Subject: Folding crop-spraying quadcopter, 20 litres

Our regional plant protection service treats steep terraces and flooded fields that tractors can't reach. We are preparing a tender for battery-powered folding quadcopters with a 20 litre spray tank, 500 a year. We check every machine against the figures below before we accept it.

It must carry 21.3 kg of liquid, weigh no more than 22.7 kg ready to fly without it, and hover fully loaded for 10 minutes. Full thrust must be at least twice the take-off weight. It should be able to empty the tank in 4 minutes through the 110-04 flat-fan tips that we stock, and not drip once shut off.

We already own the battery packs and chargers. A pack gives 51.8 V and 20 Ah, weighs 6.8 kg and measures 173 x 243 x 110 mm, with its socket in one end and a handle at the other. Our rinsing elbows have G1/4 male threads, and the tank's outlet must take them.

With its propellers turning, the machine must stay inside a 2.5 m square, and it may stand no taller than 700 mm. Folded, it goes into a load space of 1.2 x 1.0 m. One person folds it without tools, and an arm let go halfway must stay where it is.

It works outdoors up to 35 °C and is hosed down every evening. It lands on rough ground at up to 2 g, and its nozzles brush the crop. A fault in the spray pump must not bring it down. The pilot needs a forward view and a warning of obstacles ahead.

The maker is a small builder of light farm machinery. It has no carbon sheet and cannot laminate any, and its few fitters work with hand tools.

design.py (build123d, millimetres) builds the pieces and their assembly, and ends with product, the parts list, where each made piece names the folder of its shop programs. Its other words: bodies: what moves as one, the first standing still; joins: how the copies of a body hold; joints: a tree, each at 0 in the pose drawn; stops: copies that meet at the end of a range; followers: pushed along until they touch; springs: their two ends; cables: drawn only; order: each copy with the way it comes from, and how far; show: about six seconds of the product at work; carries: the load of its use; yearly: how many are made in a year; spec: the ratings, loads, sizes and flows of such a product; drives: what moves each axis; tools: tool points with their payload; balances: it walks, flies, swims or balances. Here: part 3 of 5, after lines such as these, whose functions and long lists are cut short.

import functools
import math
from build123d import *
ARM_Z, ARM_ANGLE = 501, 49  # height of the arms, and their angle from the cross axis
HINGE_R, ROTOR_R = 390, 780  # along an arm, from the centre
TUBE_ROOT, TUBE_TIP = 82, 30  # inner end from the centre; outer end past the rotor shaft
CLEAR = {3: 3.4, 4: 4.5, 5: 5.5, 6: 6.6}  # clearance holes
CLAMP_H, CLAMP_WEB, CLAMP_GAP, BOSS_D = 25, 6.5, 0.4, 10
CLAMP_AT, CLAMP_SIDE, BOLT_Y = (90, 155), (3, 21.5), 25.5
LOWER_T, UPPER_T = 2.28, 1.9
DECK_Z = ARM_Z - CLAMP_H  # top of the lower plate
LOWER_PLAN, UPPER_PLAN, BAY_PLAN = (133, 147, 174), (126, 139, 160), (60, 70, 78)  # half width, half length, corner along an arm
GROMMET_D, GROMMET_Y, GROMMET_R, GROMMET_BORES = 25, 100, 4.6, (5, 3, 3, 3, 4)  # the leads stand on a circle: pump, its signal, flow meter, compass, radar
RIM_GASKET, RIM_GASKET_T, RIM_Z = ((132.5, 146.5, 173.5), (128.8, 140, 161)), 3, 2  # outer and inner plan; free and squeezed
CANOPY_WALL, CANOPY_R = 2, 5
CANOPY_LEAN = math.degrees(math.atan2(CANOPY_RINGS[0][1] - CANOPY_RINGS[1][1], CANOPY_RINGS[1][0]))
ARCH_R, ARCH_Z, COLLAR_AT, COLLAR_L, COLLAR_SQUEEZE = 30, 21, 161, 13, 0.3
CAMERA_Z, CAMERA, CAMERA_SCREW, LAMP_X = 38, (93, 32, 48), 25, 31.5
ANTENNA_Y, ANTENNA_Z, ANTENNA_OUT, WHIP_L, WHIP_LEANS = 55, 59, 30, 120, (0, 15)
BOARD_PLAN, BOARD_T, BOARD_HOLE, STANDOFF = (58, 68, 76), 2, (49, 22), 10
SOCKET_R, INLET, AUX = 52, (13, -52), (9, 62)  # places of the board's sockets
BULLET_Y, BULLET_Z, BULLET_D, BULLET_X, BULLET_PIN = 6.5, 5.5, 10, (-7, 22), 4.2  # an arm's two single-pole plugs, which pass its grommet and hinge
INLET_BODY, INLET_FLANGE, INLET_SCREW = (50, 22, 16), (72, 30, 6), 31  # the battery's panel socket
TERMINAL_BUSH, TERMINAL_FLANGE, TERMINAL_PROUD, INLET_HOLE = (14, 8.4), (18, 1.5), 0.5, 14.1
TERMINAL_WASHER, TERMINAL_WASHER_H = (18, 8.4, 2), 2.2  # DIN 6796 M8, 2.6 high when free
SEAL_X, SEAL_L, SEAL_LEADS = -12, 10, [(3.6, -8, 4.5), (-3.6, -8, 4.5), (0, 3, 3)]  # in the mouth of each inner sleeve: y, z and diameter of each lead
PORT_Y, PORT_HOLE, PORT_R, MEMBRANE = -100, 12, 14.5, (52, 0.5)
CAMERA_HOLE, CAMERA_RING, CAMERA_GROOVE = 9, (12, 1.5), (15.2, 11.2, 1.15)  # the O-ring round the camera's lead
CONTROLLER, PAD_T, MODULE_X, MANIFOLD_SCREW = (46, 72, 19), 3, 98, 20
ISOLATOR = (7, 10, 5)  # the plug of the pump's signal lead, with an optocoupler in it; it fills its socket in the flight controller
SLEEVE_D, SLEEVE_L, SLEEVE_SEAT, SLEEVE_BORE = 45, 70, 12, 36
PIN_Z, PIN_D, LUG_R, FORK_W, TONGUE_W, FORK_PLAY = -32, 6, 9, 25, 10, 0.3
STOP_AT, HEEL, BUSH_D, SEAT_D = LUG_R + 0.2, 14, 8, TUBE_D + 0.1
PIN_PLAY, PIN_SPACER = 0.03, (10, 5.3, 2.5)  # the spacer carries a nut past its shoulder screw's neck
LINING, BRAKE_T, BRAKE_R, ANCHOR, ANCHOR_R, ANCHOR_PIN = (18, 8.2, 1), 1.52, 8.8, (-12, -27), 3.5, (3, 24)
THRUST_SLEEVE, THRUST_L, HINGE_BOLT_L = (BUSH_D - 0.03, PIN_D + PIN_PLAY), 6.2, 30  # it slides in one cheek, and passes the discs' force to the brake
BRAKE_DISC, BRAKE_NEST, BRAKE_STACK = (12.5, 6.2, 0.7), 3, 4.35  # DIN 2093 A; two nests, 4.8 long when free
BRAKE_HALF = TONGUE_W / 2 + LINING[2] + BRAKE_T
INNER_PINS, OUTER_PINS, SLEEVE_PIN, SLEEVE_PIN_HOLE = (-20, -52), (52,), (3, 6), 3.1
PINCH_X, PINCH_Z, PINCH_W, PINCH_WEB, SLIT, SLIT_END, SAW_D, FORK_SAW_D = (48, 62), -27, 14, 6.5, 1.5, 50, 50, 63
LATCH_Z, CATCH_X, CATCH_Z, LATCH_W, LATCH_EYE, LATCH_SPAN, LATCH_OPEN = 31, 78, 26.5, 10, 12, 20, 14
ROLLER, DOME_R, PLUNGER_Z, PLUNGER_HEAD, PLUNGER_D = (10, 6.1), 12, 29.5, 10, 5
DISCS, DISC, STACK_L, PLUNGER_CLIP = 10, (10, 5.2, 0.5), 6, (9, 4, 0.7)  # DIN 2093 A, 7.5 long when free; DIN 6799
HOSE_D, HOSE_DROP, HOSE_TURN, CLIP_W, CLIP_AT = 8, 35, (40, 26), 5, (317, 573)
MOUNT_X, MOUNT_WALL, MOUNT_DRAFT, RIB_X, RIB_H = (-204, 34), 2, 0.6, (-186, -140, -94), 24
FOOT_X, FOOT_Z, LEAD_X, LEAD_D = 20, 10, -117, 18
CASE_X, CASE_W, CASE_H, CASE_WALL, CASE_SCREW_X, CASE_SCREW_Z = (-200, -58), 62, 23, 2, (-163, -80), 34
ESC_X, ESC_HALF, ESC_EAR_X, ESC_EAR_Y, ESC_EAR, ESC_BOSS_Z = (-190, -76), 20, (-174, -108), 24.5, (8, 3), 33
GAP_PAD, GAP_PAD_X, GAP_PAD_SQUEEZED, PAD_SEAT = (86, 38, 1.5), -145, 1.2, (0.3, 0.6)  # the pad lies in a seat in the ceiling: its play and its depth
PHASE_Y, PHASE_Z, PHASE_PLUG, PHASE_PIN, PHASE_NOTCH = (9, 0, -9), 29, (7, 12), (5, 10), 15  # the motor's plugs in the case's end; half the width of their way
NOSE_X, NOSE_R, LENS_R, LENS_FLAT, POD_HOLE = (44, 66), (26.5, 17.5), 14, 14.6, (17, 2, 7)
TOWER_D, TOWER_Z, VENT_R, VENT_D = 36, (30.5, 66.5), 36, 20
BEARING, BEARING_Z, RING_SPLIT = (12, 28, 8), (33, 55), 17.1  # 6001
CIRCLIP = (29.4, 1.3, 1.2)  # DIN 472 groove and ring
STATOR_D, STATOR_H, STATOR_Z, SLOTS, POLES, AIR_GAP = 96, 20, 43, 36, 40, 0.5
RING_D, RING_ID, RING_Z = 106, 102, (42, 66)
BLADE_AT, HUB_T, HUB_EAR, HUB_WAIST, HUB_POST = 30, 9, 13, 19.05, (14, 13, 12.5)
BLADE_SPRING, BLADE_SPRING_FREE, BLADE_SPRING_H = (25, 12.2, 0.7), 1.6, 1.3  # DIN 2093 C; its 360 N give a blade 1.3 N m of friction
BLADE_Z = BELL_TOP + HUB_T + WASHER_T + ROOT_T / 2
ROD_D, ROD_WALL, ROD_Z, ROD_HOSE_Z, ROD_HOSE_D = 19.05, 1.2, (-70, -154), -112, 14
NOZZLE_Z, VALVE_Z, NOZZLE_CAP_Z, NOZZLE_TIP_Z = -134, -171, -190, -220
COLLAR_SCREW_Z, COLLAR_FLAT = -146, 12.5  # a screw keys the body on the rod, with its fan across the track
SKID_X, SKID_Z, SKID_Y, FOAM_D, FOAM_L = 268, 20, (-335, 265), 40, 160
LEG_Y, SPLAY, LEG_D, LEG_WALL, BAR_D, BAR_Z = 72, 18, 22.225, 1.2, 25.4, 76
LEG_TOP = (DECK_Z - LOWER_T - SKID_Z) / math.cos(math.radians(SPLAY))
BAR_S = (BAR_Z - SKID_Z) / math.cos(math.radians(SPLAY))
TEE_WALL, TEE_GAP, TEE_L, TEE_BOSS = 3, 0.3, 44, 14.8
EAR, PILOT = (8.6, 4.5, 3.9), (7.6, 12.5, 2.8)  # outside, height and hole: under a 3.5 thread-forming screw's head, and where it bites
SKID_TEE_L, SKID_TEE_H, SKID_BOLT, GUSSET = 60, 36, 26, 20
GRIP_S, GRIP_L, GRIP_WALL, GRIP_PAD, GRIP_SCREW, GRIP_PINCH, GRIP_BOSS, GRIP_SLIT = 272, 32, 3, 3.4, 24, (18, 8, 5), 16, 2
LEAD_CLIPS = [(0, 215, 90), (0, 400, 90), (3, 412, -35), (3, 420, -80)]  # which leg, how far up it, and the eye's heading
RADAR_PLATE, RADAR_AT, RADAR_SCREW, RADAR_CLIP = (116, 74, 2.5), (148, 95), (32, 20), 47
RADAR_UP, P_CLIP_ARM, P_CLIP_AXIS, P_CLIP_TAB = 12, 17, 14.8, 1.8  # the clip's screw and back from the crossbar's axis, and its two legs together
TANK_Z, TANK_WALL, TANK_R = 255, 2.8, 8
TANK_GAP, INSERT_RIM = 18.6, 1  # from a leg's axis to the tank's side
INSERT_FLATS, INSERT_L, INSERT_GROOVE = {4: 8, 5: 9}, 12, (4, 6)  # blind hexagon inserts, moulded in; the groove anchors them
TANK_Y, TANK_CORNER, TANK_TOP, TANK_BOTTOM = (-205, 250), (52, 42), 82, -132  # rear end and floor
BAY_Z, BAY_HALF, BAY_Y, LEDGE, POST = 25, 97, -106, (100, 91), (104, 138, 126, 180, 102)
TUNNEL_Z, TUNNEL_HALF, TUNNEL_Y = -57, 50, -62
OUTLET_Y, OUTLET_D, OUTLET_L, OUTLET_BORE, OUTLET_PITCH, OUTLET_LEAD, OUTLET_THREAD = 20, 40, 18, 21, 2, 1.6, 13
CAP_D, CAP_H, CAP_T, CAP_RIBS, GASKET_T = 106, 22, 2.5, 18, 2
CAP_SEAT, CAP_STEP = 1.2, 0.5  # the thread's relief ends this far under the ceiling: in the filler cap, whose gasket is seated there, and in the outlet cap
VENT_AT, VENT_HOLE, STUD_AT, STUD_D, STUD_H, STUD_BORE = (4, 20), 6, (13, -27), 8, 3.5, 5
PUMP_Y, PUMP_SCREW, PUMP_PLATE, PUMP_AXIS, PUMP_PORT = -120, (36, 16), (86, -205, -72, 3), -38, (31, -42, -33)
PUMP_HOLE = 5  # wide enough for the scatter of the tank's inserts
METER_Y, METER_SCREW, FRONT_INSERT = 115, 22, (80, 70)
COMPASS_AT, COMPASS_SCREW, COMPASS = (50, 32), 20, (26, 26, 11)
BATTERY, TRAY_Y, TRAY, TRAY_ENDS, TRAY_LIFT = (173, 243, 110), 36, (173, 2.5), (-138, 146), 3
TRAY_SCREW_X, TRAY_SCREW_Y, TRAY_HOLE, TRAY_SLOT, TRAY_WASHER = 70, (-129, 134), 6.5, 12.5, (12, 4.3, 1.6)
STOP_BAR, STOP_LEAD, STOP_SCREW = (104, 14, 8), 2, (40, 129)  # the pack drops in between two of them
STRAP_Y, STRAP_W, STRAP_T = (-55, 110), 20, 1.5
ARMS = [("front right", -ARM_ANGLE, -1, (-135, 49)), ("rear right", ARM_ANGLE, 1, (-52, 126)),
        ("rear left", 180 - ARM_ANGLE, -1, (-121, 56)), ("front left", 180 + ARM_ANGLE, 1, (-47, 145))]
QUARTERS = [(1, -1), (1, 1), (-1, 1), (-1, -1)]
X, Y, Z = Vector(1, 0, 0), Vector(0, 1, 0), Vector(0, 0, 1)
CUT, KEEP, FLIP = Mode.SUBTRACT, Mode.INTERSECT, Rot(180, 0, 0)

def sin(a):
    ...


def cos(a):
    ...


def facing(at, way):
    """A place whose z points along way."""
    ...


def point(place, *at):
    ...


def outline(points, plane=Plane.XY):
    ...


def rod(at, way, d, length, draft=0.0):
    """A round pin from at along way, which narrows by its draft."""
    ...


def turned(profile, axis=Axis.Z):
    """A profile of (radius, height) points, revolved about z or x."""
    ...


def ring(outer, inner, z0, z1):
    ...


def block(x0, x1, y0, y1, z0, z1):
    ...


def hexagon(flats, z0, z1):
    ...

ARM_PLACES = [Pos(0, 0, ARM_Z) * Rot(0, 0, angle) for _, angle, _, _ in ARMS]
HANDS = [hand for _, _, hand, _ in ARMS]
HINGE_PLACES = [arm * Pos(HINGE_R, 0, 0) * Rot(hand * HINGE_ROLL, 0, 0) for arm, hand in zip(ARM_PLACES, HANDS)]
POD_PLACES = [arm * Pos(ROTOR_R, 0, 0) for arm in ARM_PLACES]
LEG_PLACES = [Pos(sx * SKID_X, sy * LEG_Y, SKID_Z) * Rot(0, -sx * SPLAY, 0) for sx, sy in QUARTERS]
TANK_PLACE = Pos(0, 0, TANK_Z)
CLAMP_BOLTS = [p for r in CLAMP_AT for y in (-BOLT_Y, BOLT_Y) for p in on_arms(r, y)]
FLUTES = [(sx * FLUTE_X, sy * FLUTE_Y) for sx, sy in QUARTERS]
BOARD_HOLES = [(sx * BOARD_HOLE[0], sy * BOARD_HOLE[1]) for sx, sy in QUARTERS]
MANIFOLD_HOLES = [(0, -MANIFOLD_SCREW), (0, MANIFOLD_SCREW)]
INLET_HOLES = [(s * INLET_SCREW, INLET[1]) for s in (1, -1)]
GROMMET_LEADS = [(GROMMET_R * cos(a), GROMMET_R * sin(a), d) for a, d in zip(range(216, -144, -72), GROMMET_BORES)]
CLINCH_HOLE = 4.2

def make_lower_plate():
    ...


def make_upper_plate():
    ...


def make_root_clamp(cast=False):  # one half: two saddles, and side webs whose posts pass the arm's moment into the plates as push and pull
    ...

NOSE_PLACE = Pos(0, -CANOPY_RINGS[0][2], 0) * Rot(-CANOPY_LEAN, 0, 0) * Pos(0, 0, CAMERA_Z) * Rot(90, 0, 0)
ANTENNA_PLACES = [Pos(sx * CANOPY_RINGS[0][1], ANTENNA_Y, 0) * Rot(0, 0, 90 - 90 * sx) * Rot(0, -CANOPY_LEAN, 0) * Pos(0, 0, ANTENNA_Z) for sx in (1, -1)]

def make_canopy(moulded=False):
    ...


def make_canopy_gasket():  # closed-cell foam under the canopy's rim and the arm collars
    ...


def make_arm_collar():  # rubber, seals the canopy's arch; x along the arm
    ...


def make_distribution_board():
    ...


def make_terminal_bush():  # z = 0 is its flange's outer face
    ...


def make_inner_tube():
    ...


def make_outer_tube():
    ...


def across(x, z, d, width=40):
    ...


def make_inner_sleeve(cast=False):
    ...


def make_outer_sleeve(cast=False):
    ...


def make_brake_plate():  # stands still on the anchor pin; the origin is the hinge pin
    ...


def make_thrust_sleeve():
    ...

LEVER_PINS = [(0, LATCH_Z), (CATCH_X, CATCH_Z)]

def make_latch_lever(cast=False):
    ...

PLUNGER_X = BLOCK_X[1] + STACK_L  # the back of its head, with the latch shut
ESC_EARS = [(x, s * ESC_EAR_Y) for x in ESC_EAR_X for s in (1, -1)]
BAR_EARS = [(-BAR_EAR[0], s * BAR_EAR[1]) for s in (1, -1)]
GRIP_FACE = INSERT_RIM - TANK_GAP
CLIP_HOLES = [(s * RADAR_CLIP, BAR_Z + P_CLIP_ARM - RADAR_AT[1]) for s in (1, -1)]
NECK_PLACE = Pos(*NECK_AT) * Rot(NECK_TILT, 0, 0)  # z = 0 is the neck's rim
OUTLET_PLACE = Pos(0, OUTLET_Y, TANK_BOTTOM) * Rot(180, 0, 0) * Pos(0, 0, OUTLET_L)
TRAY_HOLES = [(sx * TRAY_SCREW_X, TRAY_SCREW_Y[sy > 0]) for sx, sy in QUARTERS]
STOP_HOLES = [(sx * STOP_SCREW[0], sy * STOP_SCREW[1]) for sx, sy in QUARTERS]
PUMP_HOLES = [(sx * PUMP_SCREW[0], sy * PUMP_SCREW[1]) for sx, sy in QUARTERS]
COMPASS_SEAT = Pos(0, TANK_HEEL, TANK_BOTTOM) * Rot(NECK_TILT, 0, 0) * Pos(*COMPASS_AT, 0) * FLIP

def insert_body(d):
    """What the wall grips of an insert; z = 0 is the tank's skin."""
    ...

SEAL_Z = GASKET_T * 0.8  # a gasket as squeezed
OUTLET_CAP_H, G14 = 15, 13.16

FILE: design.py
def make_outlet_cap(moulded=False):  # z = 0 is its ceiling; thread M40 x 2, and G1/4 for the elbow
    r, low = OUTLET_D / 2, -OUTLET_CAP_H
    port = [(5.2, 9), (5.5, 0)] if moulded else [(G14 / 2, 9), (G14 / 2, 0)]
    wall = [(r - 1.3, low + 2)] if moulded else [(r - 1.5, -CAP_STEP), (r, -CAP_STEP), (r, low + 0.75)]
    with BuildPart() as cap:
        add(turned([(r - 1.5, 0), *wall, (r + 0.8, low), (r + 2.8, low), (r + 2.4, 2), (r + 1.4, 3), (10.2, 3), (9.4, 3.8), (9.2, 9), *port]))
        add([Rot(0, 0, 45 * k) * rod((r + 2.4, 0, low), Z, 3, OUTLET_CAP_H, 1.5) for k in range(8)])
    return cap.part


def make_pump_plate():
    width, front, rear, thick = PUMP_PLATE
    with BuildPart() as plate:
        with BuildSketch():
            with Locations((0, (front + rear) / 2 - PUMP_Y)):
                RectangleRounded(width, rear - front, 4)
            with Locations(*PUMP_HOLES):
                Circle(PUMP_HOLE / 2, mode=CUT)
        extrude(amount=thick)
    return plate.part


def make_battery_tray():
    with BuildPart() as tray:
        with BuildSketch():
            with Locations((0, sum(TRAY_ENDS) / 2)):
                RectangleRounded(TRAY[0], TRAY_ENDS[1] - TRAY_ENDS[0], 8)
            with GridLocations(76, 120, 2, 2):
                RectangleRounded(52, 84, 10, mode=CUT)
            with Locations(*STOP_HOLES):
                Circle(CLEAR[4] / 2, mode=CUT)
            with Locations(*((x, y) for x, y in TRAY_HOLES if y < 0)):
                Circle(TRAY_HOLE / 2, mode=CUT)
            with Locations(*((x, y) for x, y in TRAY_HOLES if y > 0)):
                SlotOverall(TRAY_SLOT, TRAY_HOLE, rotation=90, mode=CUT)
        extrude(amount=TRAY[1])
    return tray.part


def stop_bar_section():
    half, high = STOP_BAR[1] / 2, STOP_BAR[2]
    return [(-half, 0), (half, 0), (half, high - STOP_LEAD), (half - STOP_LEAD, high), (STOP_LEAD - half, high), (-half, high - STOP_LEAD)]


def make_battery_stop():
    with BuildPart() as bar:
        with BuildSketch(Plane.YZ):
            Polygon(*stop_bar_section(), align=None)
        extrude(amount=STOP_BAR[0] / 2, both=True)
        add([rod((s * STOP_SCREW[0], 0, 0), Z, 4, STOP_BAR[2]) for s in (1, -1)], mode=CUT)  # M4
    return bar.part


# ---------------------------------------------------------------- standard parts and bought units
CAP_HEAD = {3: (5.5, 2.5), 4: (7, 3), 5: (8.5, 4)}  # ISO 4762: head, key
BUTTON_HEAD = {3: (5.7, 1.65, 2), 4: (7.6, 2.2, 2.5), 5: (9.5, 2.75, 3), 6: (10.5, 3.3, 4), 8: (14, 4.4, 5)}  # ISO 7380: head, height, key
LOCK_NUT = {3: (5.5, 2.4, 4), 4: (7, 3.2, 5), 5: (8, 4.7, 6.2)}  # ISO 10511: flats, hexagon, height


@functools.cache
def make_screw(standard, d, length):
    shank = [(0, -length), (0.38 * d, -length), (d / 2, 0.12 * d - length), (d / 2, 0)]
    if standard == "ISO4762":
        (head, key), high = CAP_HEAD[d], d
        top = [(head / 2, 0), (head / 2, 0.9 * high), (0.45 * head, high), (0, high)]
    else:
        head, high, key = BUTTON_HEAD[d]
        top = [(head / 2, 0), (head / 2, 0.15 * high), (0.42 * head, 0.55 * high), (0.62 * key, high), (0, high)]
    with BuildPart() as screw:
        add(turned(shank + top))
        add(hexagon(key, 0.45 * high, high), mode=CUT)
    return screw.part


BLADE_BOLT_L, BLADE_BOLT_FLANGE = 25, (13.6, 1.2)


def make_blade_bolt():  # ISO 7380-2 M6; it draws the yoke onto the pivot sleeve's shoulder
    with BuildPart() as bolt:
        add(make_screw("ISO7380", 6, BLADE_BOLT_L))
        add(ring(BLADE_BOLT_FLANGE[0], 6, 0, BLADE_BOLT_FLANGE[1]))
    return bolt.part


SHOULDER_SCREW_D = 6  # shoulder diameter, h8
SHOULDER_SCREW_L = 20  # shoulder length, +0.25 / 0
SHOULDER_SCREW_M = 5  # thread, major diameter
SHOULDER_SCREW_PITCH = 0.8  # thread pitch
SHOULDER_SCREW_B = 9.5  # thread length below the shoulder, neck included
SHOULDER_SCREW_NECK = 3.86  # neck diameter between thread and shoulder
SHOULDER_SCREW_NECKW = 2.4  # neck length, without thread
SHOULDER_SCREW_RELIEF = 2  # grinding relief under the head, where the shoulder doesn't guide
SHOULDER_SCREW_HEAD = 10  # head diameter
SHOULDER_SCREW_K = 4.5  # head height
SHOULDER_SCREW_HEX = 3  # hexagon socket, across flats
SHOULDER_SCREW_SOCKET = 2.4  # socket depth

def make_shoulder_screw_screw(length=SHOULDER_SCREW_L):
    down = (Align.CENTER, Align.CENTER, Align.MAX)
    with BuildPart() as screw:
        with Locations((0, 0, length + SHOULDER_SCREW_K)):
            Cylinder(SHOULDER_SCREW_HEAD / 2, SHOULDER_SCREW_K, align=down)
        chamfer(screw.edges().group_by(Axis.Z)[-1], 0.04 * SHOULDER_SCREW_HEAD)
        with BuildSketch(Plane.XY.offset(length + SHOULDER_SCREW_K)):
            RegularPolygon(SHOULDER_SCREW_HEX / 2, 6, major_radius=False)
        extrude(amount=-SHOULDER_SCREW_SOCKET, mode=Mode.SUBTRACT)
        with Locations((0, 0, length)):
            Cylinder(0.47 * SHOULDER_SCREW_D, SHOULDER_SCREW_RELIEF, align=down)
        with Locations((0, 0, length - SHOULDER_SCREW_RELIEF)):
            Cylinder(SHOULDER_SCREW_D / 2, length - SHOULDER_SCREW_RELIEF, align=down)  # the ground shoulder
        chamfer(screw.edges().group_by(Axis.Z)[0], 0.03 * SHOULDER_SCREW_D)
        Cylinder(SHOULDER_SCREW_NECK / 2, SHOULDER_SCREW_NECKW, align=down)
        with Locations((0, 0, -SHOULDER_SCREW_NECKW)):
            Cylinder(SHOULDER_SCREW_M / 2, SHOULDER_SCREW_B - SHOULDER_SCREW_NECKW, align=down)  # the thread, at its major diameter
        chamfer(screw.edges().group_by(Axis.Z)[0], 0.6 * SHOULDER_SCREW_PITCH)
    return screw.part


def make_tapping_screw():  # 3.5 x 16, pan head
    with BuildPart() as screw:
        add(turned([(0, -16), (0.35, -16), (1.75, -13.2), (1.75, 0), (3.3, 0), (3.3, 1.7), (2.25, 2.9), (0, 2.9)]))
        add([block(-1.7, 1.7, -0.4, 0.4, 1.3, 3), block(-0.4, 0.4, -1.7, 1.7, 1.3, 3)], mode=CUT)
    return screw.part


@functools.cache
def make_lock_nut(d):
    flats, body, high = LOCK_NUT[d]
    with BuildPart() as nut:
        add([hexagon(flats, 0, body), rod((0, 0, body), Z, 0.94 * flats, high - body, 12)])
        add(rod((0, 0, 0), Z, d, high), mode=CUT)
    return nut.part


def make_ring(outer, inner, high):  # washers, bushes and bearing rings
    with BuildPart() as part:
        add(ring(outer, inner, 0, high))
    return part.part


def make_spring_pin(d, length):  # ISO 8752, as driven in; it runs down from z = 0
    r, bore = d / 2, 0.3 * d
    with BuildPart() as pin:
        add(turned([(bore, 0), (r - 0.3, 0), (r, -0.6), (r, 0.6 - length), (r - 0.3, -length), (bore, -length)]))
        add(block(-0.18, 0.18, 0, -d, 0, -length), mode=CUT)
    return pin.part


def make_dowel(d, length):  # it runs down from z = 0
    with BuildPart() as dowel:
        add(rod((0, 0, 0), -Z, d, length))
        chamfer(dowel.edges().filter_by(GeomType.CIRCLE), 0.3)
    return dowel.part


def make_brake_stack():  # two nests of discs, rim to rim, as squeezed
    outer, inner, thick, middle = BRAKE_DISC[0] / 2, BRAKE_DISC[1] / 2, BRAKE_NEST * BRAKE_DISC[2], BRAKE_STACK / 2
    half = [(inner, middle), (inner, middle - thick), (outer - 0.5, 0.0), (outer, 0.0), (outer, thick)]
    with BuildPart() as stack:
        add([Pos(0, 0, middle) * turned([(r, s * z) for r, z in half]) for s in (1, -1)])
    return stack.part


def make_terminal_washer():  # as tightened; its rim bears on z = 0
    outer, inner, thick = TERMINAL_WASHER
    with BuildPart() as washer:
        add(turned([(outer / 2 - 0.5, 0), (outer / 2, 0), (outer / 2, thick), (inner / 2 + 0.5, TERMINAL_WASHER_H), (inner / 2, TERMINAL_WASHER_H), (inner / 2, TERMINAL_WASHER_H - thick)]))
    return washer.part


def make_o_ring(bore, cord):
    with BuildPart() as seal:
        Torus((bore + cord) / 2, cord / 2)
    return seal.part


def make_slab(length, width, thick):  # a pad cut from sheet
    with BuildPart() as slab:
        Box(length, width, thick, align=(Align.CENTER, Align.CENTER, Align.MIN))
    return slab.part


def make_membrane():
    with BuildPart() as patch:
        add(rod((0, 0, 0), Z, *MEMBRANE))
    return patch.part


def make_disc_stack():  # discs laid face to face and back to back, as squeezed with the latch shut
    outer, inner, step = DISC[0] / 2, DISC[1] / 2, STACK_L / DISCS
    gap = step - DISC[2]
    with BuildPart() as stack:
        add(ring(*DISC[:2], 0, STACK_L))
        add([turned([(outer - 1, k * step), (outer + 0.1, k * step - gap), (outer + 0.1, k * step + gap)]) for k in range(1, DISCS, 2)], mode=CUT)
        add([turned([(inner + 1, k * step), (inner - 0.1, k * step + gap), (inner - 0.1, k * step - gap)]) for k in range(2, DISCS, 2)], mode=CUT)
    return stack.part


def make_blade_spring():  # as it is when free; its rim bears on the yoke, and its bore's edge on the washer, over the blade's bush
    outer, inner, thick = BLADE_SPRING
    with BuildPart() as disc:
        add(turned([(inner / 2, 0), (inner / 2, thick), (outer / 2, BLADE_SPRING_FREE), (outer / 2, BLADE_SPRING_FREE - thick)]))
    return disc.part


def make_e_clip():  # it opens toward +x
    outer, groove, thick = PLUNGER_CLIP
    with BuildPart() as clip:
        add(ring(outer, groove, 0, thick))
        add(block(0, outer, -0.42 * groove, 0.42 * groove, 0, thick), mode=CUT)
    return clip.part


def make_clinch_nut():  # M3
    with BuildPart() as nut:
        add([ring(6.3, 3, 0, 1.5), ring(CLINCH_HOLE, 3, -0.9, 0)])
    return nut.part


def make_bearing_outer():
    d, high = BEARING[1], BEARING[2]
    with BuildPart() as part:
        add(turned([(d / 2, 0), (d / 2, high), (11.8, high), (11.8, high - 0.3), (RING_SPLIT / 2 + 0.05, high - 0.3), (RING_SPLIT / 2 + 0.05, 0.3), (11.8, 0.3), (11.8, 0)]))
    return part.part


def make_circlip():
    with BuildPart() as clip:
        with BuildSketch():
            Circle(CIRCLIP[0] / 2)
            Circle(12, mode=CUT)
            with Locations((13, 0)):
                Rectangle(8, 6, mode=CUT)
        extrude(amount=CIRCLIP[2])
    return clip.part


def make_stator():  # laminations with their 36 coils
    r = STATOR_D / 2
    with BuildPart() as stator:
        with BuildSketch():
            Circle(r)
            Circle(TOWER_D / 2 + 0.02, mode=CUT)
            with PolarLocations(r, SLOTS, 180 / SLOTS):
                Rectangle(24, 1.2, mode=CUT)
            with PolarLocations(26.5, 6):
                Circle(5, mode=CUT)
        extrude(amount=STATOR_H)
        with BuildSketch(Plane.XY.offset(-4)):
            with PolarLocations(r - 7, SLOTS):
                Rectangle(9, 4.8)
        extrude(amount=STATOR_H + 8)
    return stator.part


def make_magnet_ring():
    with BuildPart() as magnets:
        with BuildSketch():
            Circle(RING_ID / 2 - 0.03)
            Circle(STATOR_D / 2 + AIR_GAP, mode=CUT)
            with PolarLocations(STATOR_D / 2 + AIR_GAP, POLES):
                Rectangle(3.6, 1.2, mode=CUT)
        extrude(amount=STATOR_H)
    return magnets.part


CEILING_Z = RIB_H + CASE_H - CASE_WALL + PAD_SEAT[1]  # in the pad's seat
ESC_Z, ESC_END, ESC_EAR_Z = (RIB_H + 2, CEILING_Z - GAP_PAD_SQUEEZED), CASE_X[1] - 1, ESC_BOSS_Z - ESC_EAR[1]


def make_speed_controller():  # its top is its heat plate; the motor's three sockets reach out to the case's end
    reach, nose = ESC_EAR_Y + 3, PHASE_PLUG[0] / 2
    with BuildPart() as esc:
        add(block(*ESC_X, -ESC_HALF, ESC_HALF, *ESC_Z))
        add([block(x - ESC_EAR[0] / 2, x + ESC_EAR[0] / 2, -reach, reach, ESC_EAR_Z, ESC_BOSS_Z) for x in ESC_EAR_X])
        add(block(ESC_X[1], ESC_END, PHASE_Y[2] - nose - 1, PHASE_Y[0] + nose + 1, PHASE_Z - nose, PHASE_Z + nose))
        add([rod((x, y, ESC_EAR_Z), Z, CLEAR[3], ESC_EAR[1]) for x, y in ESC_EARS] + [rod((ESC_END, y, PHASE_Z), -X, PHASE_PIN[0], PHASE_PIN[1] + 0.5) for y in PHASE_Y], mode=CUT)
    return esc.part


def make_phase_plug():  # its shoulder lies on x = 0
    with BuildPart() as plug:
        add([rod((0, 0, 0), X, *PHASE_PLUG), rod((0, 0, 0), -X, PHASE_PIN[0] + 0.04, PHASE_PIN[1])])  # tight in the socket's spring contact
        chamfer(plug.edges().filter_by(GeomType.CIRCLE).sort_by(Axis.X)[0], 0.8)
    return plug.part


def make_lead_grommet():  # z = 0 is the flange's underside
    with BuildPart() as grommet:
        add(turned([(7.5, -5), (LEAD_D / 2 - 0.4, -5), (LEAD_D / 2 + 0.2, -4.3), (LEAD_D / 2 + 0.2, 0), (11, 0), (11, 1.5), (8, 1.5), (7.5, 1)]))
    return grommet.part


def make_pod_lamp():
    with BuildPart() as lamp:
        add(turned([(0, -1.3), (LENS_R - 2.05, -1.3), (LENS_R - 2.1, 0.3), (0, 0.3)]))
        add([rod((6.5 * cos(a), 6.5 * sin(a), 0.3), Z, 4, 1.5) for a in range(0, 360, 60)])
    return lamp.part


def make_nozzle_body():  # with its anti-drip valve toward +x and an eye for a lanyard
    seat = ROD_Z[1]
    with BuildPart() as body:
        add(turned([(ROD_D / 2, NOZZLE_Z), (11.5, NOZZLE_Z), (11.5, seat - 2), (8.5, seat - 4), (8.5, VALVE_Z + 9), (10, VALVE_Z + 8), (10, NOZZLE_CAP_Z + 4), (11.5, NOZZLE_CAP_Z + 3), (11.5, NOZZLE_CAP_Z), (9, NOZZLE_CAP_Z),
                    (9, NOZZLE_CAP_Z - 10), (2.5, NOZZLE_CAP_Z - 10), (2.5, seat - 4), (HOSE_D / 2 + 0.1, seat - 4), (HOSE_D / 2 + 0.1, seat), (ROD_D / 2, seat)]))
        add(Pos(0, 0, VALVE_Z) * turned([(0, 5), (8, 5), (8, 11.5), (16, 12), (16, 24), (13, 27), (8.5, 27.5), (8.5, 38), (7, 40), (0, 40)], Axis.X))
        add([Pos(0, 0, VALVE_Z) * Rot(a, 0, 0) * block(12.5, 24, -1.5, 1.5, 14, 18.5) for a in range(0, 360, 45)])
        add(rod((0, -ROD_D / 2 - 0.5, COLLAR_SCREW_Z), -Y, 8, COLLAR_FLAT - ROD_D / 2 - 0.5))
        add(rod((0, 0, COLLAR_SCREW_Z), -Y, 3, COLLAR_FLAT), mode=CUT)
        add(block(-23, -10.5, -1.5, 1.5, NOZZLE_Z - 15, NOZZLE_Z - 2))
        add(block(-20.5, -13.5, -2, 2, NOZZLE_Z - 12.5, NOZZLE_Z - 4.5), mode=CUT)
    return body.part


def make_nozzle_cap():  # quarter-turn cap; its tip's fan spreads along x, across the track
    top, tip = NOZZLE_CAP_Z, NOZZLE_TIP_Z
    with BuildPart() as cap:
        add(turned([(9, top), (14, top), (15, top - 1.5), (14.5, top - 13), (12, top - 15), (11, top - 23), (7.5, top - 24), (7, tip + 1.5), (5, tip), (1, tip), (2.5, top - 10), (9, top - 10)]))
        for s in (1, -1):
            add(Solid.extrude(outline([(s * 10, top - 1), (s * 17, top - 1), (s * 16.5, top - 15), (s * 11, top - 26), (s * 6, top - 26)], Plane.YZ.offset(-1.2)), X * 2.4))
        add(block(-7.5, 7.5, -0.6, 0.6, tip, tip + 2), mode=CUT)
    return cap.part


def make_hose_coupling():
    half = [(HOSE_D / 2 + 0.1, 21), (6.5, 21), (6.5, 19), (5.5, 19), (5.5, 18), (7.3, 17.5), (7.3, 5), (5.8, 3)]
    with BuildPart() as coupling:
        add(turned(half + [(r, -z) for r, z in half[::-1]]))
    return coupling.part


def make_grommet():  # split, so that it closes round leads that have their plugs on; z = 0 is the plate's top
    r, low = GROMMET_D / 2, -LOWER_T
    with BuildPart() as grommet:
        add(turned([(0, 2), (r + 2, 2), (r + 3, 1), (r + 3, 0), (r, 0), (r, low), (r + 3, low), (r + 3, low - 1), (r + 2, low - 2), (0, low - 2)]))
        add([rod((x, y, 2), -Z, d, 10) for x, y, d in GROMMET_LEADS], mode=CUT)
    return grommet.part


def make_tube_seal():  # split likewise: it is closed round the threaded leads and pushed into the open hinge; as squeezed, x along the arm
    with BuildPart() as seal:
        add(rod((0, 0, 0), X, SLEEVE_BORE + 0.4, SEAL_L))
        add([rod((0, y, z), X, d, SEAL_L) for y, z, d in SEAL_LEADS], mode=CUT)
    return seal.part


HEXAGON_STANDOFF_M = 3  # thread, major diameter
HEXAGON_STANDOFF_L = STANDOFF  # length
HEXAGON_STANDOFF_AF = 5.5  # width across flats
HEXAGON_STANDOFF_DEPTH = STANDOFF / 2  # thread depth from each end; half of L where it runs right through


def make_hexagon_standoff_standoff():
    up = (Align.CENTER, Align.CENTER, Align.MIN)
    with BuildPart() as standoff:
        Cylinder(0.59 * HEXAGON_STANDOFF_AF, HEXAGON_STANDOFF_L, align=up)
        chamfer(standoff.edges().filter_by(GeomType.CIRCLE), 0.08 * HEXAGON_STANDOFF_AF)  # turned ends, which cut the hexagon's corners
        with BuildSketch():
            RegularPolygon(HEXAGON_STANDOFF_AF / 2, 6, major_radius=False, rotation=30)
        extrude(amount=HEXAGON_STANDOFF_L, mode=Mode.INTERSECT)
        with Locations((0, 0, 0), (0, 0, HEXAGON_STANDOFF_L - HEXAGON_STANDOFF_DEPTH)):
            Cylinder(HEXAGON_STANDOFF_M / 2, HEXAGON_STANDOFF_DEPTH, align=up, mode=Mode.SUBTRACT)  # threads, at their major diameter
    return standoff.part


def make_box(length, width, high, radius=2.0, *cuts):  # a cased unit that stands on z = 0
    with BuildPart() as unit:
        with BuildSketch():
            RectangleRounded(length, width, radius)
        extrude(amount=high)
        chamfer(unit.faces().sort_by(Axis.Z)[-1].edges(), min(radius, high) / 3)
        for cut in cuts:
            add(cut, mode=CUT)
    return unit.part


def make_flight_controller():  # a row of keyed sockets along each side
    w, l, h = CONTROLLER
    return make_box(w, l, h, 3, *(block(s * (w / 2 - 1.5), s * w, y - 5, y + 5, 8, 13) for s in (1, -1) for y in (-24, -12, 0, 12, 24)))


def make_motor_socket():  # right-angled, with the arm's two plugs in it, one male and one female; x outward
    (x0, x1), half = BULLET_X, BULLET_Y + BULLET_D / 2 + 1
    with BuildPart() as socket:
        add(block(x0, -x0, -half, half, 0, BULLET_Z + BULLET_D / 2 + 1))
        chamfer(socket.edges().filter_by(Axis.X).group_by(Axis.Z)[-1], 2)
        add([rod((0, s * BULLET_Y, BULLET_Z), X, BULLET_D, x1) for s in (1, -1)])
        add([rod((0, s * BULLET_Y, 0), -Z, BULLET_PIN - 0.2, BOARD_T + 1.5) for s in (1, -1)])
    return socket.part


PLUG_AT, PLUG, BARREL = (54, 92), (54, 26, 20), (12, 12)  # on the battery's front face; a plug's body, and each of its two shrouded poles
INLET_THREAD, INLET_POST = 12, STANDOFF - TERMINAL_PROUD


def make_inlet_socket():  # its gasketed flange lies on z = 0, and its two terminals carry the board
    with BuildPart() as socket:
        with BuildSketch():
            SlotOverall(*INLET_BODY[:2])
        extrude(amount=-INLET_BODY[2])
        with BuildSketch():
            RectangleRounded(*INLET_FLANGE[:2], 6)
        extrude(amount=INLET_FLANGE[2])
        for s in (1, -1):
            add(rod((s * INLET[0], 0, 0), Z, TERMINAL_BUSH[0], INLET_POST))
            add([rod((s * INLET[0], 0, INLET_POST), -Z, 8, INLET_THREAD), rod((s * INLET_SCREW, 0, 0), Z, 3, 5), rod((s * INLET[0], 0, -INLET_BODY[2]), Z, BARREL[0], BARREL[1] + 0.5)], mode=CUT)
    return socket.part


def make_aux_socket():  # XT30, upright, with its plug
    with BuildPart() as socket:
        add(block(-5.2, 5.2, -2.7, 2.7, 0, 16))
        chamfer(socket.edges().filter_by(Axis.Z).group_by(Axis.X)[-1], 1.5)
    return socket.part


def make_camera():  # z forward from the canopy
    width, high, deep = CAMERA
    with BuildPart() as camera:
        with BuildSketch():
            SlotOverall(width + 3, high + 3)
        extrude(amount=deep, taper=1.8)
        fillet(camera.faces().sort_by(Axis.Z)[-1].edges(), 1.5)
        add(block(-21, 21, 10, high / 2 + 5, 0, deep - 16))
        with BuildSketch(Plane.XY.offset(deep)):
            SlotOverall(width - 8, high - 8)
        extrude(amount=-1.5, mode=CUT)
        add(turned([(0, deep - 0.5), (4.5, deep - 1), (5, deep + 1), (7.5, deep + 1), (8, deep - 2), (0, deep - 2)]))
        add([rod((s * LAMP_X, 0, deep), -Z, 17, 5) for s in (1, -1)] + [rod((s * CAMERA_SCREW, 0, 0), Z, 3, 8) for s in (1, -1)], mode=CUT)
        add(ring(*CAMERA_GROOVE[:2], 0, CAMERA_GROOVE[2]), mode=CUT)
    return camera.part


def make_camera_lamp():
    with BuildPart() as lamp:
        add(turned([(0, 0), (8.5, 0), (8.5, 4.5), (7, 4.5), (4, 1.5), (3, 1.5), (2.5, 3.2), (0, 4)]))
    return lamp.part


def make_antenna_base():  # x outward; its threaded stem passes the canopy's wall
    with BuildPart() as base:
        add(turned([(0, -8), (3, -8), (3, 0), (6, 0), (6, 6), (5, 7), (5, ANTENNA_OUT - 6), (0, ANTENNA_OUT - 6)], Axis.X))
        add([block(ANTENNA_OUT - 8, ANTENNA_OUT + 3, s * 2, s * 4, -3, 3) for s in (1, -1)])
    return base.part


def make_antenna_whip():  # hangs from the knuckle on the origin
    with BuildPart() as whip:
        add([across(0, 0, 8, 4), block(-3, 3, -2, 2, -8, 0), turned([(0, -7), (5, -7), (5, -40), (4.2, 3 - WHIP_L), (2.5, -WHIP_L), (0, -WHIP_L)])])
    return whip.part


def make_plain_nut(d, flats, high):
    with BuildPart() as nut:
        add(hexagon(flats, 0, high))
        add(rod((0, 0, 0), Z, d, high), mode=CUT)
    return nut.part


MANIFOLD_Z, MANIFOLD_R, MANIFOLD_FOOT = -11, 36, 5


def make_manifold():  # one 12 mm inlet toward +x, an 8 mm outlet toward each arm; its top lies on z = 0
    with BuildPart() as manifold:
        add([rod((0, 0, 0), -Z, 32, 22), block(-5, 5, -MANIFOLD_SCREW - 5, MANIFOLD_SCREW + 5, -MANIFOLD_FOOT, 0)])
        ports = [(Vector(cos(a), sin(a), 0), HOSE_D) for _, a, _, _ in ARMS] + [(X, 12)]
        add([rod((0, 0, MANIFOLD_Z), way, d + 5.5, MANIFOLD_R) for way, d in ports])
        add([rod(Z * MANIFOLD_Z + way * MANIFOLD_R, -way, d + 0.2, 14) for way, d in ports] + [rod((x, y, 0), -Z, CLEAR[3], MANIFOLD_FOOT) for x, y in MANIFOLD_HOLES], mode=CUT)
    return manifold.part


RADAR_GLAND = (34, 4, 11)  # where its lead leaves


def make_radar():  # z forward from its plate
    with BuildPart() as radar:
        with BuildSketch():
            RectangleRounded(2 * RADAR_SCREW[0] + 8, 2 * RADAR_SCREW[1] + 8, 4)
            with GridLocations(2 * RADAR_SCREW[0], 2 * RADAR_SCREW[1], 2, 2):
                Circle(CLEAR[3] / 2, mode=CUT)
        extrude(amount=3)
        with BuildSketch():
            RectangleRounded(55, 50, 5)
        extrude(amount=22)
        fillet(radar.faces().sort_by(Axis.Z)[-1].edges(), 2.5)
        add(rod(RADAR_GLAND, -X, 6, 8, -5))
    return radar.part


P_CLIP_D = 25  # diameter of the cable, pipe or hose that it holds
P_CLIP_W = 12  # width of the steel band
P_CLIP_T = 0.8  # thickness of the band
P_CLIP_LINER = 1.5  # thickness of the rubber under the band
P_CLIP_BEND = 1.5  # inner radius of the upper leg's bend
P_CLIP_HOLE = 5.3  # screw hole
P_CLIP_HX = 17.0  # from the bundle's axis to the screw
P_CLIP_END = 23.0  # from the bundle's axis to the legs' end
P_CLIP_RUN = 9.05  # straight rubber on the lower leg
P_CLIP_ARC = 303  # how far the rubber goes round the loop
P_CLIP_WIDE = 14.4  # width over the rubber


def make_p_clip_band():
    r, b = P_CLIP_D / 2 + P_CLIP_LINER + P_CLIP_T / 2, P_CLIP_BEND + P_CLIP_T / 2  # to the middle of the band: the loop, the upper leg's bend
    zl, zu = r + P_CLIP_T / 2, 1.5 * P_CLIP_T + 0.2
    fall = math.asin((zl - zu - b) / (r + b))
    xb = (r + b) * math.cos(fall)
    deg = math.degrees(fall)
    with BuildPart() as band:
        with BuildLine(Plane.XZ) as path:
            Line((P_CLIP_END, P_CLIP_T / 2), (0, P_CLIP_T / 2))
            CenterArc((0, zl), r, -90, -270 - deg)
            CenterArc((xb, zu + b), b, 180 - deg, 90 + deg)
            Line((xb, zu), (P_CLIP_END, zu))
        with BuildSketch(Plane(origin=(P_CLIP_END, 0, P_CLIP_T / 2), x_dir=(0, 1, 0), z_dir=(-1, 0, 0))):
            Rectangle(P_CLIP_W, P_CLIP_T)
        sweep(path=path.line)
        with Locations((P_CLIP_HX, 0)):
            Cylinder(P_CLIP_HOLE / 2, 10, mode=Mode.SUBTRACT)
        fillet(band.edges().filter_by(Axis.Z).group_by(Axis.X)[-1], 0.4 * P_CLIP_W)  # the legs' rounded ends
    return band.part


def make_p_clip_liner():
    r = P_CLIP_D / 2 + P_CLIP_LINER  # the band's inside
    zl = r + P_CLIP_T
    with BuildPart() as liner:
        with BuildSketch(Plane.YZ) as channel:  # a channel that grips the band's edges
            with Locations((0, (P_CLIP_T + P_CLIP_LINER - 0.8) / 2)):
                Rectangle(P_CLIP_WIDE, P_CLIP_T + P_CLIP_LINER + 0.8)
            with Locations((0, P_CLIP_T / 2)):
                Rectangle(P_CLIP_W + 0.1, P_CLIP_T + 0.1, mode=Mode.SUBTRACT)
            with Locations((0, -0.5)):
                Rectangle(P_CLIP_W - 4, 1.2, mode=Mode.SUBTRACT)
        extrude(amount=P_CLIP_RUN)
        revolve(channel.sketch, axis=Axis((0, 0, zl), (0, 1, 0)), revolution_arc=P_CLIP_ARC)
        split(bisect_by=Plane.XY)  # the screw presses the lips flat on the face below
    return liner.part


def make_insert(d, rim, flange):  # z = 0 is the tank's skin
    with BuildPart() as insert:
        add([insert_body(d), rod((0, 0, 0), Z, flange, rim)])
        add(rod((0, 0, rim), -Z, d, INSERT_L + rim - 2), mode=CUT)
    return insert.part


def make_breather():  # a duckbill that lets air in and no liquid out; z = 0 is the cap's ceiling
    with BuildPart() as valve:
        with BuildSketch(Plane.XZ):
            Polygon((-2.5, -1), (-0.5, -8), (0.5, -8), (2.5, -1), align=None)
        extrude(amount=2.5, both=True)
        add([rod((0, 0, -1), Z, STUD_BORE + 4, 1), rod((0, 0, 0), Z, STUD_BORE + 0.4, CAP_T + 2)])
        add(rod((0, 0, CAP_T + 2), -Z, 2.5, CAP_T + 5), mode=CUT)
    return valve.part


G38, PUMP_FOOT = 16.66, 4


def make_pump_case():  # z = 0 is the top of its foot; the head points to -y
    px, py, pz = PUMP_PORT
    with BuildPart() as pump:
        add(block(-42, 42, -33, 33, -PUMP_FOOT, 0))
        add([block(-16, 16, -22, 33, -14, 0), rod((0, 52, PUMP_AXIS), -Y, 56, 76)])
        with BuildSketch(Plane.XZ.offset(22)) as head:
            Polygon((-22, -6), (-px, -18), (-px, -47), (-33, -54), (-33, -62), (-22, -66), (-20, -77), (-6, -82), (-3, -91), (3, -91), (6, -82), (20, -77), (22, -66), (33, -62), (33, -54), (px, -47), (px, -18), (22, -6), align=None)
            fillet(head.vertices(), 2)
        extrude(amount=42)
        for width, high, z, y in ((40, 52, -30, 72), (27, 30, -22, 86)):  # pressure switch
            with BuildSketch(Plane.XZ.offset(60)):
                with Locations((0, z)):
                    RectangleRounded(width, high, 4)
            extrude(amount=y - 60)
        add([rod((x, -64, z), -Y, 5.5, 2.5) for x, z in ((-27, -58), (27, -58), (0, -84), (-15, -72), (15, -72))] + [rod((0, -86, -20), -Y, 5, 1.5)])
        add([rod((x, -72, z), -Y, 3, 2.5) for x, z in ((-17, -26), (17, -26), (0, -53), (-16.5, -52.5), (16.5, -52.5))])  # the switch cover's screws
        add([rod((s * px, py, pz), -s * X, G38, 11) for s in (1, -1)] + [rod((x, y, 0), -Z, PUMP_HOLE, PUMP_FOOT) for x, y in PUMP_HOLES], mode=CUT)
        add(rod((0, 52, PUMP_AXIS), -Y, 30.2, 70), mode=CUT)
    return pump.part


def make_pump_rotor():
    with BuildPart() as rotor:
        add(rod((0, 51, PUMP_AXIS), -Y, 30, 68.9))
        add(block(-4, 4, 49, 52, PUMP_AXIS - 0.8, PUMP_AXIS + 0.8), mode=CUT)
    return rotor.part


FITTING_H = 26


def make_pump_fitting():  # G3/8 to 12 mm tube
    with BuildPart() as fitting:
        add([turned([(0, -8), (G38 / 2 - 0.8, -8), (G38 / 2, -7.2), (G38 / 2, 0), (9.9, 0), (9.9, 22.4), (9.3, 23), (7, 23), (7, 24.1), (8, 24.1), (8, FITTING_H), (0, FITTING_H)]), hexagon(24, 0, 10)])
        add([rod((0, 0, -8), Z, 9, 20), rod((0, 0, 3), Z, 12.2, FITTING_H)], mode=CUT)
    return fitting.part


ELBOW = (17, 28)


def make_outlet_elbow():  # G1/4 to 12 mm tube, which leaves toward +x
    with BuildPart() as elbow:
        add([rod((0, 0, -8), Z, G14, 8), hexagon(17, 0, 5), rod((0, 0, 5), Z, 15, ELBOW[0] - 5), rod((-9, 0, ELBOW[0]), X, 19, ELBOW[1] + 9)])
        add([rod((0, 0, -8), Z, 8, ELBOW[0] + 8), rod((-4, 0, ELBOW[0]), X, 9, 20), rod((ELBOW[1], 0, ELBOW[0]), -X, 12.2, 20)], mode=CUT)
    return elbow.part


METER_AXIS, METER_L = -16, 38


def make_flow_meter():  # z = 0 is the top of its foot; the liquid runs along x
    with BuildPart() as meter:
        add([block(-9, 9, -METER_SCREW - 6, METER_SCREW + 6, -3, 0), rod((0, 0, 0), -Z, 33, 28), rod((-METER_L, 0, METER_AXIS), X, 19, 2 * METER_L)])
        add([rod((-METER_L, 0, METER_AXIS), X, 12.2, 2 * METER_L)] + [rod((0, s * METER_SCREW, 0), -Z, CLEAR[4], 3) for s in (1, -1)], mode=CUT)
    return meter.part


def make_compass():  # its foot lies on z = 0
    with BuildPart() as compass:
        with BuildSketch():
            SlotOverall(2 * COMPASS_SCREW + 12, 12)
            with GridLocations(2 * COMPASS_SCREW, 0, 2, 1):
                Circle(CLEAR[4] / 2, mode=CUT)
        extrude(amount=3)
        add(make_box(*COMPASS, 4))
    return compass.part


HANDLE = (110, 36, 12, 75)  # width, reach, bar and height


def make_battery():  # cells and protection board in a hard case, with a two-pole socket in front and a handle behind
    (w, l, h), (wide, reach, bar, high) = BATTERY, HANDLE
    with BuildPart() as pack:
        with BuildSketch(Plane.XZ):
            with Locations((0, h / 2)):
                RectangleRounded(w, h, 5)
        extrude(amount=l / 2, both=True)
        chamfer(pack.faces().filter_by(Axis.Y).edges(), 2)
        with BuildSketch(Plane.XY.offset(high)):
            with Locations((0, l / 2)):
                RectangleRounded(wide + 2 * bar, 2 * (reach + bar), bar + 4)
                RectangleRounded(wide, 2 * reach, 4, mode=CUT)
        extrude(amount=bar)
        add([rod((PLUG_AT[0] + s * INLET[0], -l / 2, PLUG_AT[1]), Y, BARREL[0], BARREL[1] + 0.5) for s in (1, -1)], mode=CUT)
    return pack.part


def make_battery_plug():  # anti-spark; its face lies on z = 0 and its leads leave toward -x
    with BuildPart() as plug:
        with BuildSketch():
            RectangleRounded(*PLUG[:2], 4)
        extrude(amount=-PLUG[2])
        add(rod((PLUG[0] / 2, 0, -PLUG[2] / 2), X, 10, 2))  # frees its lock
        add([rod((s * INLET[0], 0, 0), Z, BARREL[0] + 0.04, BARREL[1]) for s in (1, -1)])  # tight in the socket's spring contacts
    return plug.part


def make_battery_strap():  # round the battery and its tray; z = 0 is the battery's underside
    w, h = BATTERY[0], BATTERY[2] + TRAY[1]
    with BuildPart() as strap:
        with BuildSketch(Plane.XZ):
            with Locations((0, h / 2 - TRAY[1])):
                RectangleRounded(w + 2 * STRAP_T, h + 2 * STRAP_T, 2.5)
                Rectangle(w, h, mode=CUT)
        extrude(amount=STRAP_W / 2, both=True)
    return strap.part


# ---------------------------------------------------------------- places
def each(frames, *locals_):
    """Every local place in every frame, frame by frame."""
    return [frame * local for frame in frames for local in locals_]


def up(x, y, z):
    return Pos(x, y, z)


def down(x, y, z):
    return Pos(x, y, z) * Rot(180, 0, 0)


RIM, TOP_Z, UNDER_Z = Pos(0, 0, DECK_Z + RIM_Z), ARM_Z + CLAMP_H, DECK_Z - LOWER_T  # RIM: where the canopy stands on its gasket
BOARD_Z = DECK_Z + STANDOFF
BOARD_TOP = BOARD_Z + BOARD_T
HUB_ANGLES = [far - angle for _, angle, _, (_, far) in ARMS]  # the hub's heading, from its arm
ROTOR_PLACES = [pod * Rot(0, 0, a) for pod, a in zip(POD_PLACES, HUB_ANGLES)]
BLADE_SETS = [(0, (near - far) % 360 - 180) for _, _, _, (near, far) in ARMS]  # how far each blade stands off straight
PIVOTS = each(ROTOR_PLACES, Pos(BLADE_AT, 0, 0), Rot(0, 0, 180) * Pos(BLADE_AT, 0, 0))
BLADE_PLACES = [pivot * Pos(0, 0, BLADE_Z) * Rot(0, 0, BLADE_SETS[k // 2][k % 2]) for k, pivot in enumerate(PIVOTS)]
LENS_PLACE = Pos(NOSE_X[1] - 4.05, 0, 0) * Rot(0, 90, 0)
VALVE_PLACES = [pod * Rot(0, 0, -angle) for pod, (_, angle, _, _) in zip(POD_PLACES, ARMS)]  # every valve points to the right
CLIP_PLACES = [arm * Pos(r, 0, 0) * Rot(-hand * turn, 0, 0) * Rot(0, 90, 0) for arm, hand in zip(ARM_PLACES, HANDS) for r, turn in zip(CLIP_AT, HOSE_TURN)]
COUPLING_PLACE = facing((-88, 0, -63), (cos(22), 0, -sin(22)))


def lever_side(x, z, y):
    """A place on each lever's side, so far from its middle; y counts away from the hose."""
    return [hinge * facing((x, hand * y, z), math.copysign(1, hand * y) * Y) for hinge, hand in zip(HINGE_PLACES, HANDS)]


def on_pin(y, way):
    """A place on each hinge's pin."""
    return each(HINGE_PLACES, facing((0, y, PIN_Z), way))


# For each shoulder screw of a lever: its own places, its spacer's and its nut's
LEVER_BOLTS, CATCH_BOLTS = ((each(lever_side(x, z, -LATCH_SPAN / 2), FLIP), lever_side(x, z, -LATCH_SPAN / 2), lever_side(x, z, -LATCH_SPAN / 2 - PIN_SPACER[2])) for x, z in LEVER_PINS)
STACK_Y = -BRAKE_HALF - THRUST_L  # the hinge bolt's shoulder stops short of its spacer, so that the nut squeezes the discs
HINGE_BOLTS = on_pin(STACK_Y - BRAKE_STACK + HINGE_BOLT_L, -Y), on_pin(FORK_W / 2, Y), on_pin(FORK_W / 2 + PIN_SPACER[2], Y)
SLEEVE_PINS = [facing((x, s * SLEEVE_D / 2, 0), s * Y) for x in INNER_PINS + OUTER_PINS for s in (1, -1)]
PLUNGER_PLACE = Pos(PLUNGER_X, 0, PLUNGER_Z) * Rot(0, 90, 0)
SIDES = [sx for sx, _ in QUARTERS]

SOCKET_PLACES = [leg * Pos(0, 0, LEG_TOP) * Rot(0, 0, 90 - 90 * sx) for leg, sx in zip(LEG_PLACES, SIDES)]
BAR_TEE_PLACES = [Pos(point(leg, 0, 0, BAR_S)) * Rot(0, 0, 90 - 90 * sx) for leg, sx in zip(LEG_PLACES, SIDES)]
GRIP_PLACES = [leg * Pos(0, 0, GRIP_S) * Rot(0, 90 - 90 * sx, 0) for leg, sx in zip(LEG_PLACES, SIDES)]
LEAD_CLIP_PLACES = [LEG_PLACES[k] * Pos(0, 0, s) * Rot(0, 0, turn) for k, s, turn in LEAD_CLIPS]
SKID_PLACES = [facing((sx * SKID_X, SKID_Y[0], SKID_Z), Y) for sx in (1, -1)]
SKID_L = SKID_Y[1] - SKID_Y[0]
RADAR_PLACE = Pos(RADAR_AT[0], -LEG_Y - P_CLIP_AXIS, RADAR_AT[1]) * Rot(90, 0, 0)
P_CLIP_PLACES = [Plane((RADAR_AT[0] + x, -LEG_Y - P_CLIP_AXIS, BAR_Z), x_dir=Z, z_dir=Y).location for x, _ in CLIP_HOLES]
CAP_PLACE = TANK_PLACE * NECK_PLACE * Pos(0, 0, SEAL_Z)
OUTLET_CAP_PLACE = TANK_PLACE * OUTLET_PLACE * Pos(0, 0, SEAL_Z)
ELBOW_PLACE = OUTLET_CAP_PLACE * Pos(0, 0, 9)
PUMP_PLACE = Pos(0, PUMP_Y, TANK_Z + TUNNEL_Z - INSERT_RIM - PUMP_PLATE[3])
FITTING_PLACES = [PUMP_PLACE * facing((s * PUMP_PORT[0], *PUMP_PORT[1:]), s * X) for s in (1, -1)]
METER_PLACE = Pos(0, METER_Y, TANK_Z + TANK_BOTTOM - INSERT_RIM)
BATTERY_PLACE = Pos(0, TRAY_Y, TANK_Z + BAY_Z + TRAY_LIFT + TRAY[1])
PLUG_PLACES = [BATTERY_PLACE * Pos(PLUG_AT[0], -BATTERY[1] / 2, PLUG_AT[1]) * Rot(-90, 0, 0), Pos(0, INLET[1], DECK_Z - INLET_BODY[2])]
WHIP_PLACES = [RIM * base * Pos(ANTENNA_OUT, 0, 0) * Rot(0, CANOPY_LEAN - lean, 0) for base, lean in zip(ANTENNA_PLACES, WHIP_LEANS)]
GNSS_PLACE = Pos(0, BAY_PLAN[1] + 28, TOP_Z + UPPER_T)
COMPASS_PLACE = TANK_PLACE * COMPASS_SEAT * Pos(0, 0, INSERT_RIM)
CASE_PLACES = each(POD_PLACES, Pos(0, 0, RIB_H))
TERMINALS = [Pos(s * INLET[0], INLET[1], BOARD_TOP + TERMINAL_FLANGE[1]) for s in (1, -1)]
GRIP_SEATS = each(GRIP_PLACES, *(facing((GRIP_FACE + GRIP_PAD, s * GRIP_SCREW, 0), X) for s in (1, -1)))


def foot_bolts(head):
    """Heads outside, nuts inside."""
    return [leg * facing((head * sx * TEE_BOSS, 0, SKID_BOLT), head * sx * X) for leg, sx in zip(LEG_PLACES, SIDES)]


def copies(piece, places):
    return [place * piece for place in places]


def screws(standard, d, length, places):
    return copies(make_screw(standard, d, length), places)


SKID_TEE_PLACES = each(LEG_PLACES, Pos(), Rot(0, 0, 180))
TEE_SCREWS = each(BAR_TEE_PLACES, *(facing((x, -EAR[1], z), -Y) for x, z in BAR_EARS)) + each(SKID_TEE_PLACES, facing((EAR[1], GUSSET, GUSSET), X))

if __name__ == "__main__":
    assembly = Compound(children=[
        Pos(0, 0, UNDER_Z) * make_lower_plate(),  # Lower plate-1
        Pos(0, 0, TOP_Z) * make_upper_plate(),  # Upper plate-1
        *copies(make_root_clamp(), each(ARM_PLACES, down(CLAMP_AT[0], 0, 0), up(CLAMP_AT[0], 0, 0))),  # Root clamp
        *screws("ISO4762", 4, 60, [up(x, y, TOP_Z + UPPER_T) for x, y in CLAMP_BOLTS]),  # Root bolt
        *copies(make_lock_nut(4), [down(x, y, UNDER_Z) for x, y in CLAMP_BOLTS]),  # Root nut
        *screws("ISO7380", 4, 10, each(ARM_PLACES, up(CLAMP_AT[0], 0, CLAMP_H + UPPER_T))),  # Tube locating screw
        Pos(0, 0, DECK_Z) * make_canopy_gasket(),  # Canopy gasket-1
        RIM * make_canopy(),  # Canopy-1
        *screws("ISO7380", 3, 12, [RIM * up(x, y, CANOPY_WALL) for x, y in FLUTES]),  # Canopy screw
        *copies(make_lock_nut(3), [down(x, y, UNDER_Z) for x, y in FLUTES]),  # Canopy nut
        *copies(make_arm_collar(), each(ARM_PLACES, Pos(COLLAR_AT, 0, RIM_Z - CLAMP_H))),  # Arm collar
        *copies(make_tube_seal(), each(ARM_PLACES, Pos(HINGE_R + SEAL_X, 0, 0))),  # Tube seal
        Pos(0, PORT_Y, DECK_Z) * make_membrane(),  # Vent membrane-1
        Pos(0, GROMMET_Y, DECK_Z) * make_grommet(),  # Grommet-1
        Pos(0, INLET[1], DECK_Z) * make_inlet_socket(),  # Inlet socket-1
        *screws("ISO7380", 3, 6, [down(x, y, UNDER_Z) for x, y in INLET_HOLES]),  # Inlet screw
        *copies(make_terminal_bush(), each(TERMINALS, FLIP)),  # Terminal bush
        *copies(make_terminal_washer(), TERMINALS),  # Terminal washer
        *screws("ISO7380", 8, 16, each(TERMINALS, up(0, 0, TERMINAL_WASHER_H))),  # Terminal screw
        *copies(make_hexagon_standoff_standoff(), [Pos(x, y, DECK_Z) for x, y in BOARD_HOLES]),  # Standoff
        *screws("ISO7380", 3, 6, [down(x, y, UNDER_Z) for x, y in BOARD_HOLES] + [up(x, y, BOARD_TOP) for x, y in BOARD_HOLES]),  # Board screw
        Pos(0, 0, BOARD_Z) * make_distribution_board(),  # Distribution board-1
        *copies(make_motor_socket(), each(ARM_PLACES, Pos(SOCKET_R, 0, BOARD_TOP - ARM_Z))),  # Motor socket
        *copies(make_aux_socket(), [Pos(s * AUX[0], AUX[1], BOARD_TOP) for s in (1, -1)]),  # Auxiliary socket
        Pos(0, 0, BOARD_TOP) * make_box(40, 60, PAD_T),  # Damping pad-1
        Pos(0, 0, BOARD_TOP + PAD_T) * make_flight_controller(),  # Flight controller-1
        Pos(CONTROLLER[0] / 2 - 1.5 + ISOLATOR[0] / 2, 12, BOARD_TOP + PAD_T + 8) * make_slab(*ISOLATOR),  # Signal isolator-1
        Pos(MODULE_X, 0, DECK_Z) * make_box(34, 52, 15),  # Power module-1
        Pos(-MODULE_X, 0, DECK_Z) * make_box(32, 48, 13),  # Receiver-1
        GNSS_PLACE * make_box(50, 50, 14, 20),  # Satellite antenna-1
        RIM * NOSE_PLACE * make_camera(),  # Camera-1
        RIM * NOSE_PLACE * Pos(0, 0, CAMERA_GROOVE[2] / 2) * make_o_ring(*CAMERA_RING),  # Camera seal-1
        *copies(make_camera_lamp(), [RIM * NOSE_PLACE * Pos(s * LAMP_X, 0, CAMERA[2] - 5) for s in (1, -1)]),  # Camera lamp
        *screws("ISO7380", 3, 8, [RIM * NOSE_PLACE * down(s * CAMERA_SCREW, 0, -CANOPY_WALL) for s in (1, -1)]),  # Camera screw
        *copies(make_antenna_base(), each([RIM], *ANTENNA_PLACES)),  # Antenna base
        *copies(make_antenna_whip(), WHIP_PLACES),  # Antenna whip
        *copies(make_plain_nut(6, 8, 2.5), [RIM * base * facing((-CANOPY_WALL, 0, 0), -X) for base in ANTENNA_PLACES]),  # Antenna nut
        Pos(0, 0, UNDER_Z) * make_manifold(),  # Manifold-1
        *screws("ISO7380", 3, 10, [down(x, y, UNDER_Z - MANIFOLD_FOOT) for x, y in MANIFOLD_HOLES]),  # Manifold screw
        *copies(make_clinch_nut(), [up(x, y, DECK_Z) for x, y in MANIFOLD_HOLES]),  # Manifold nut

        *copies(make_inner_tube(), each(ARM_PLACES, Pos(TUBE_ROOT, 0, 0))),  # Inner tube
        *copies(make_outer_tube(), each(ARM_PLACES, Pos(HINGE_R + SLEEVE_SEAT, 0, 0))),  # Outer tube
        *copies(make_inner_sleeve(), HINGE_PLACES),  # Inner sleeve
        *copies(make_outer_sleeve(), HINGE_PLACES),  # Outer sleeve
        *screws("ISO7380", 4, 14, each(HINGE_PLACES, *(facing((s * x, -PINCH_W / 2, PINCH_Z), -Y) for s in (-1, 1) for x in PINCH_X))),  # Sleeve screw
        *copies(make_ring(BUSH_D, PIN_D + 0.04, TONGUE_W), each(HINGE_PLACES, facing((0, -TONGUE_W / 2, PIN_Z), Y))),  # Hinge bush
        *copies(make_dowel(*SLEEVE_PIN), each(HINGE_PLACES, *SLEEVE_PINS)),  # Sleeve pin
        *copies(make_ring(*LINING), each(HINGE_PLACES, *(facing((0, s * TONGUE_W / 2, PIN_Z), s * Y) for s in (1, -1)))),  # Brake lining
        *copies(make_brake_plate(), each(HINGE_PLACES, *(Pos(0, y, PIN_Z) * Rot(90, 0, 0) for y in (BRAKE_HALF, BRAKE_T - BRAKE_HALF)))),  # Brake plate
        *copies(make_spring_pin(*ANCHOR_PIN), each(HINGE_PLACES, facing((ANCHOR[0], ANCHOR_PIN[1] / 2, ANCHOR[1]), Y))),  # Anchor pin
        *copies(make_thrust_sleeve(), on_pin(-BRAKE_HALF, -Y)),  # Thrust sleeve
        *copies(make_brake_stack(), on_pin(STACK_Y, -Y)),  # Brake spring
        *copies(make_shoulder_screw_screw(HINGE_BOLT_L), HINGE_BOLTS[0]),  # Hinge bolt
        *copies(make_lock_nut(5), HINGE_BOLTS[2]),  # Hinge nut
        *copies(make_latch_lever(), HINGE_PLACES),  # Latch lever
        *copies(make_shoulder_screw_screw(), LEVER_BOLTS[0]),  # Lever bolt
        *copies(make_lock_nut(5), LEVER_BOLTS[2]),  # Lever nut
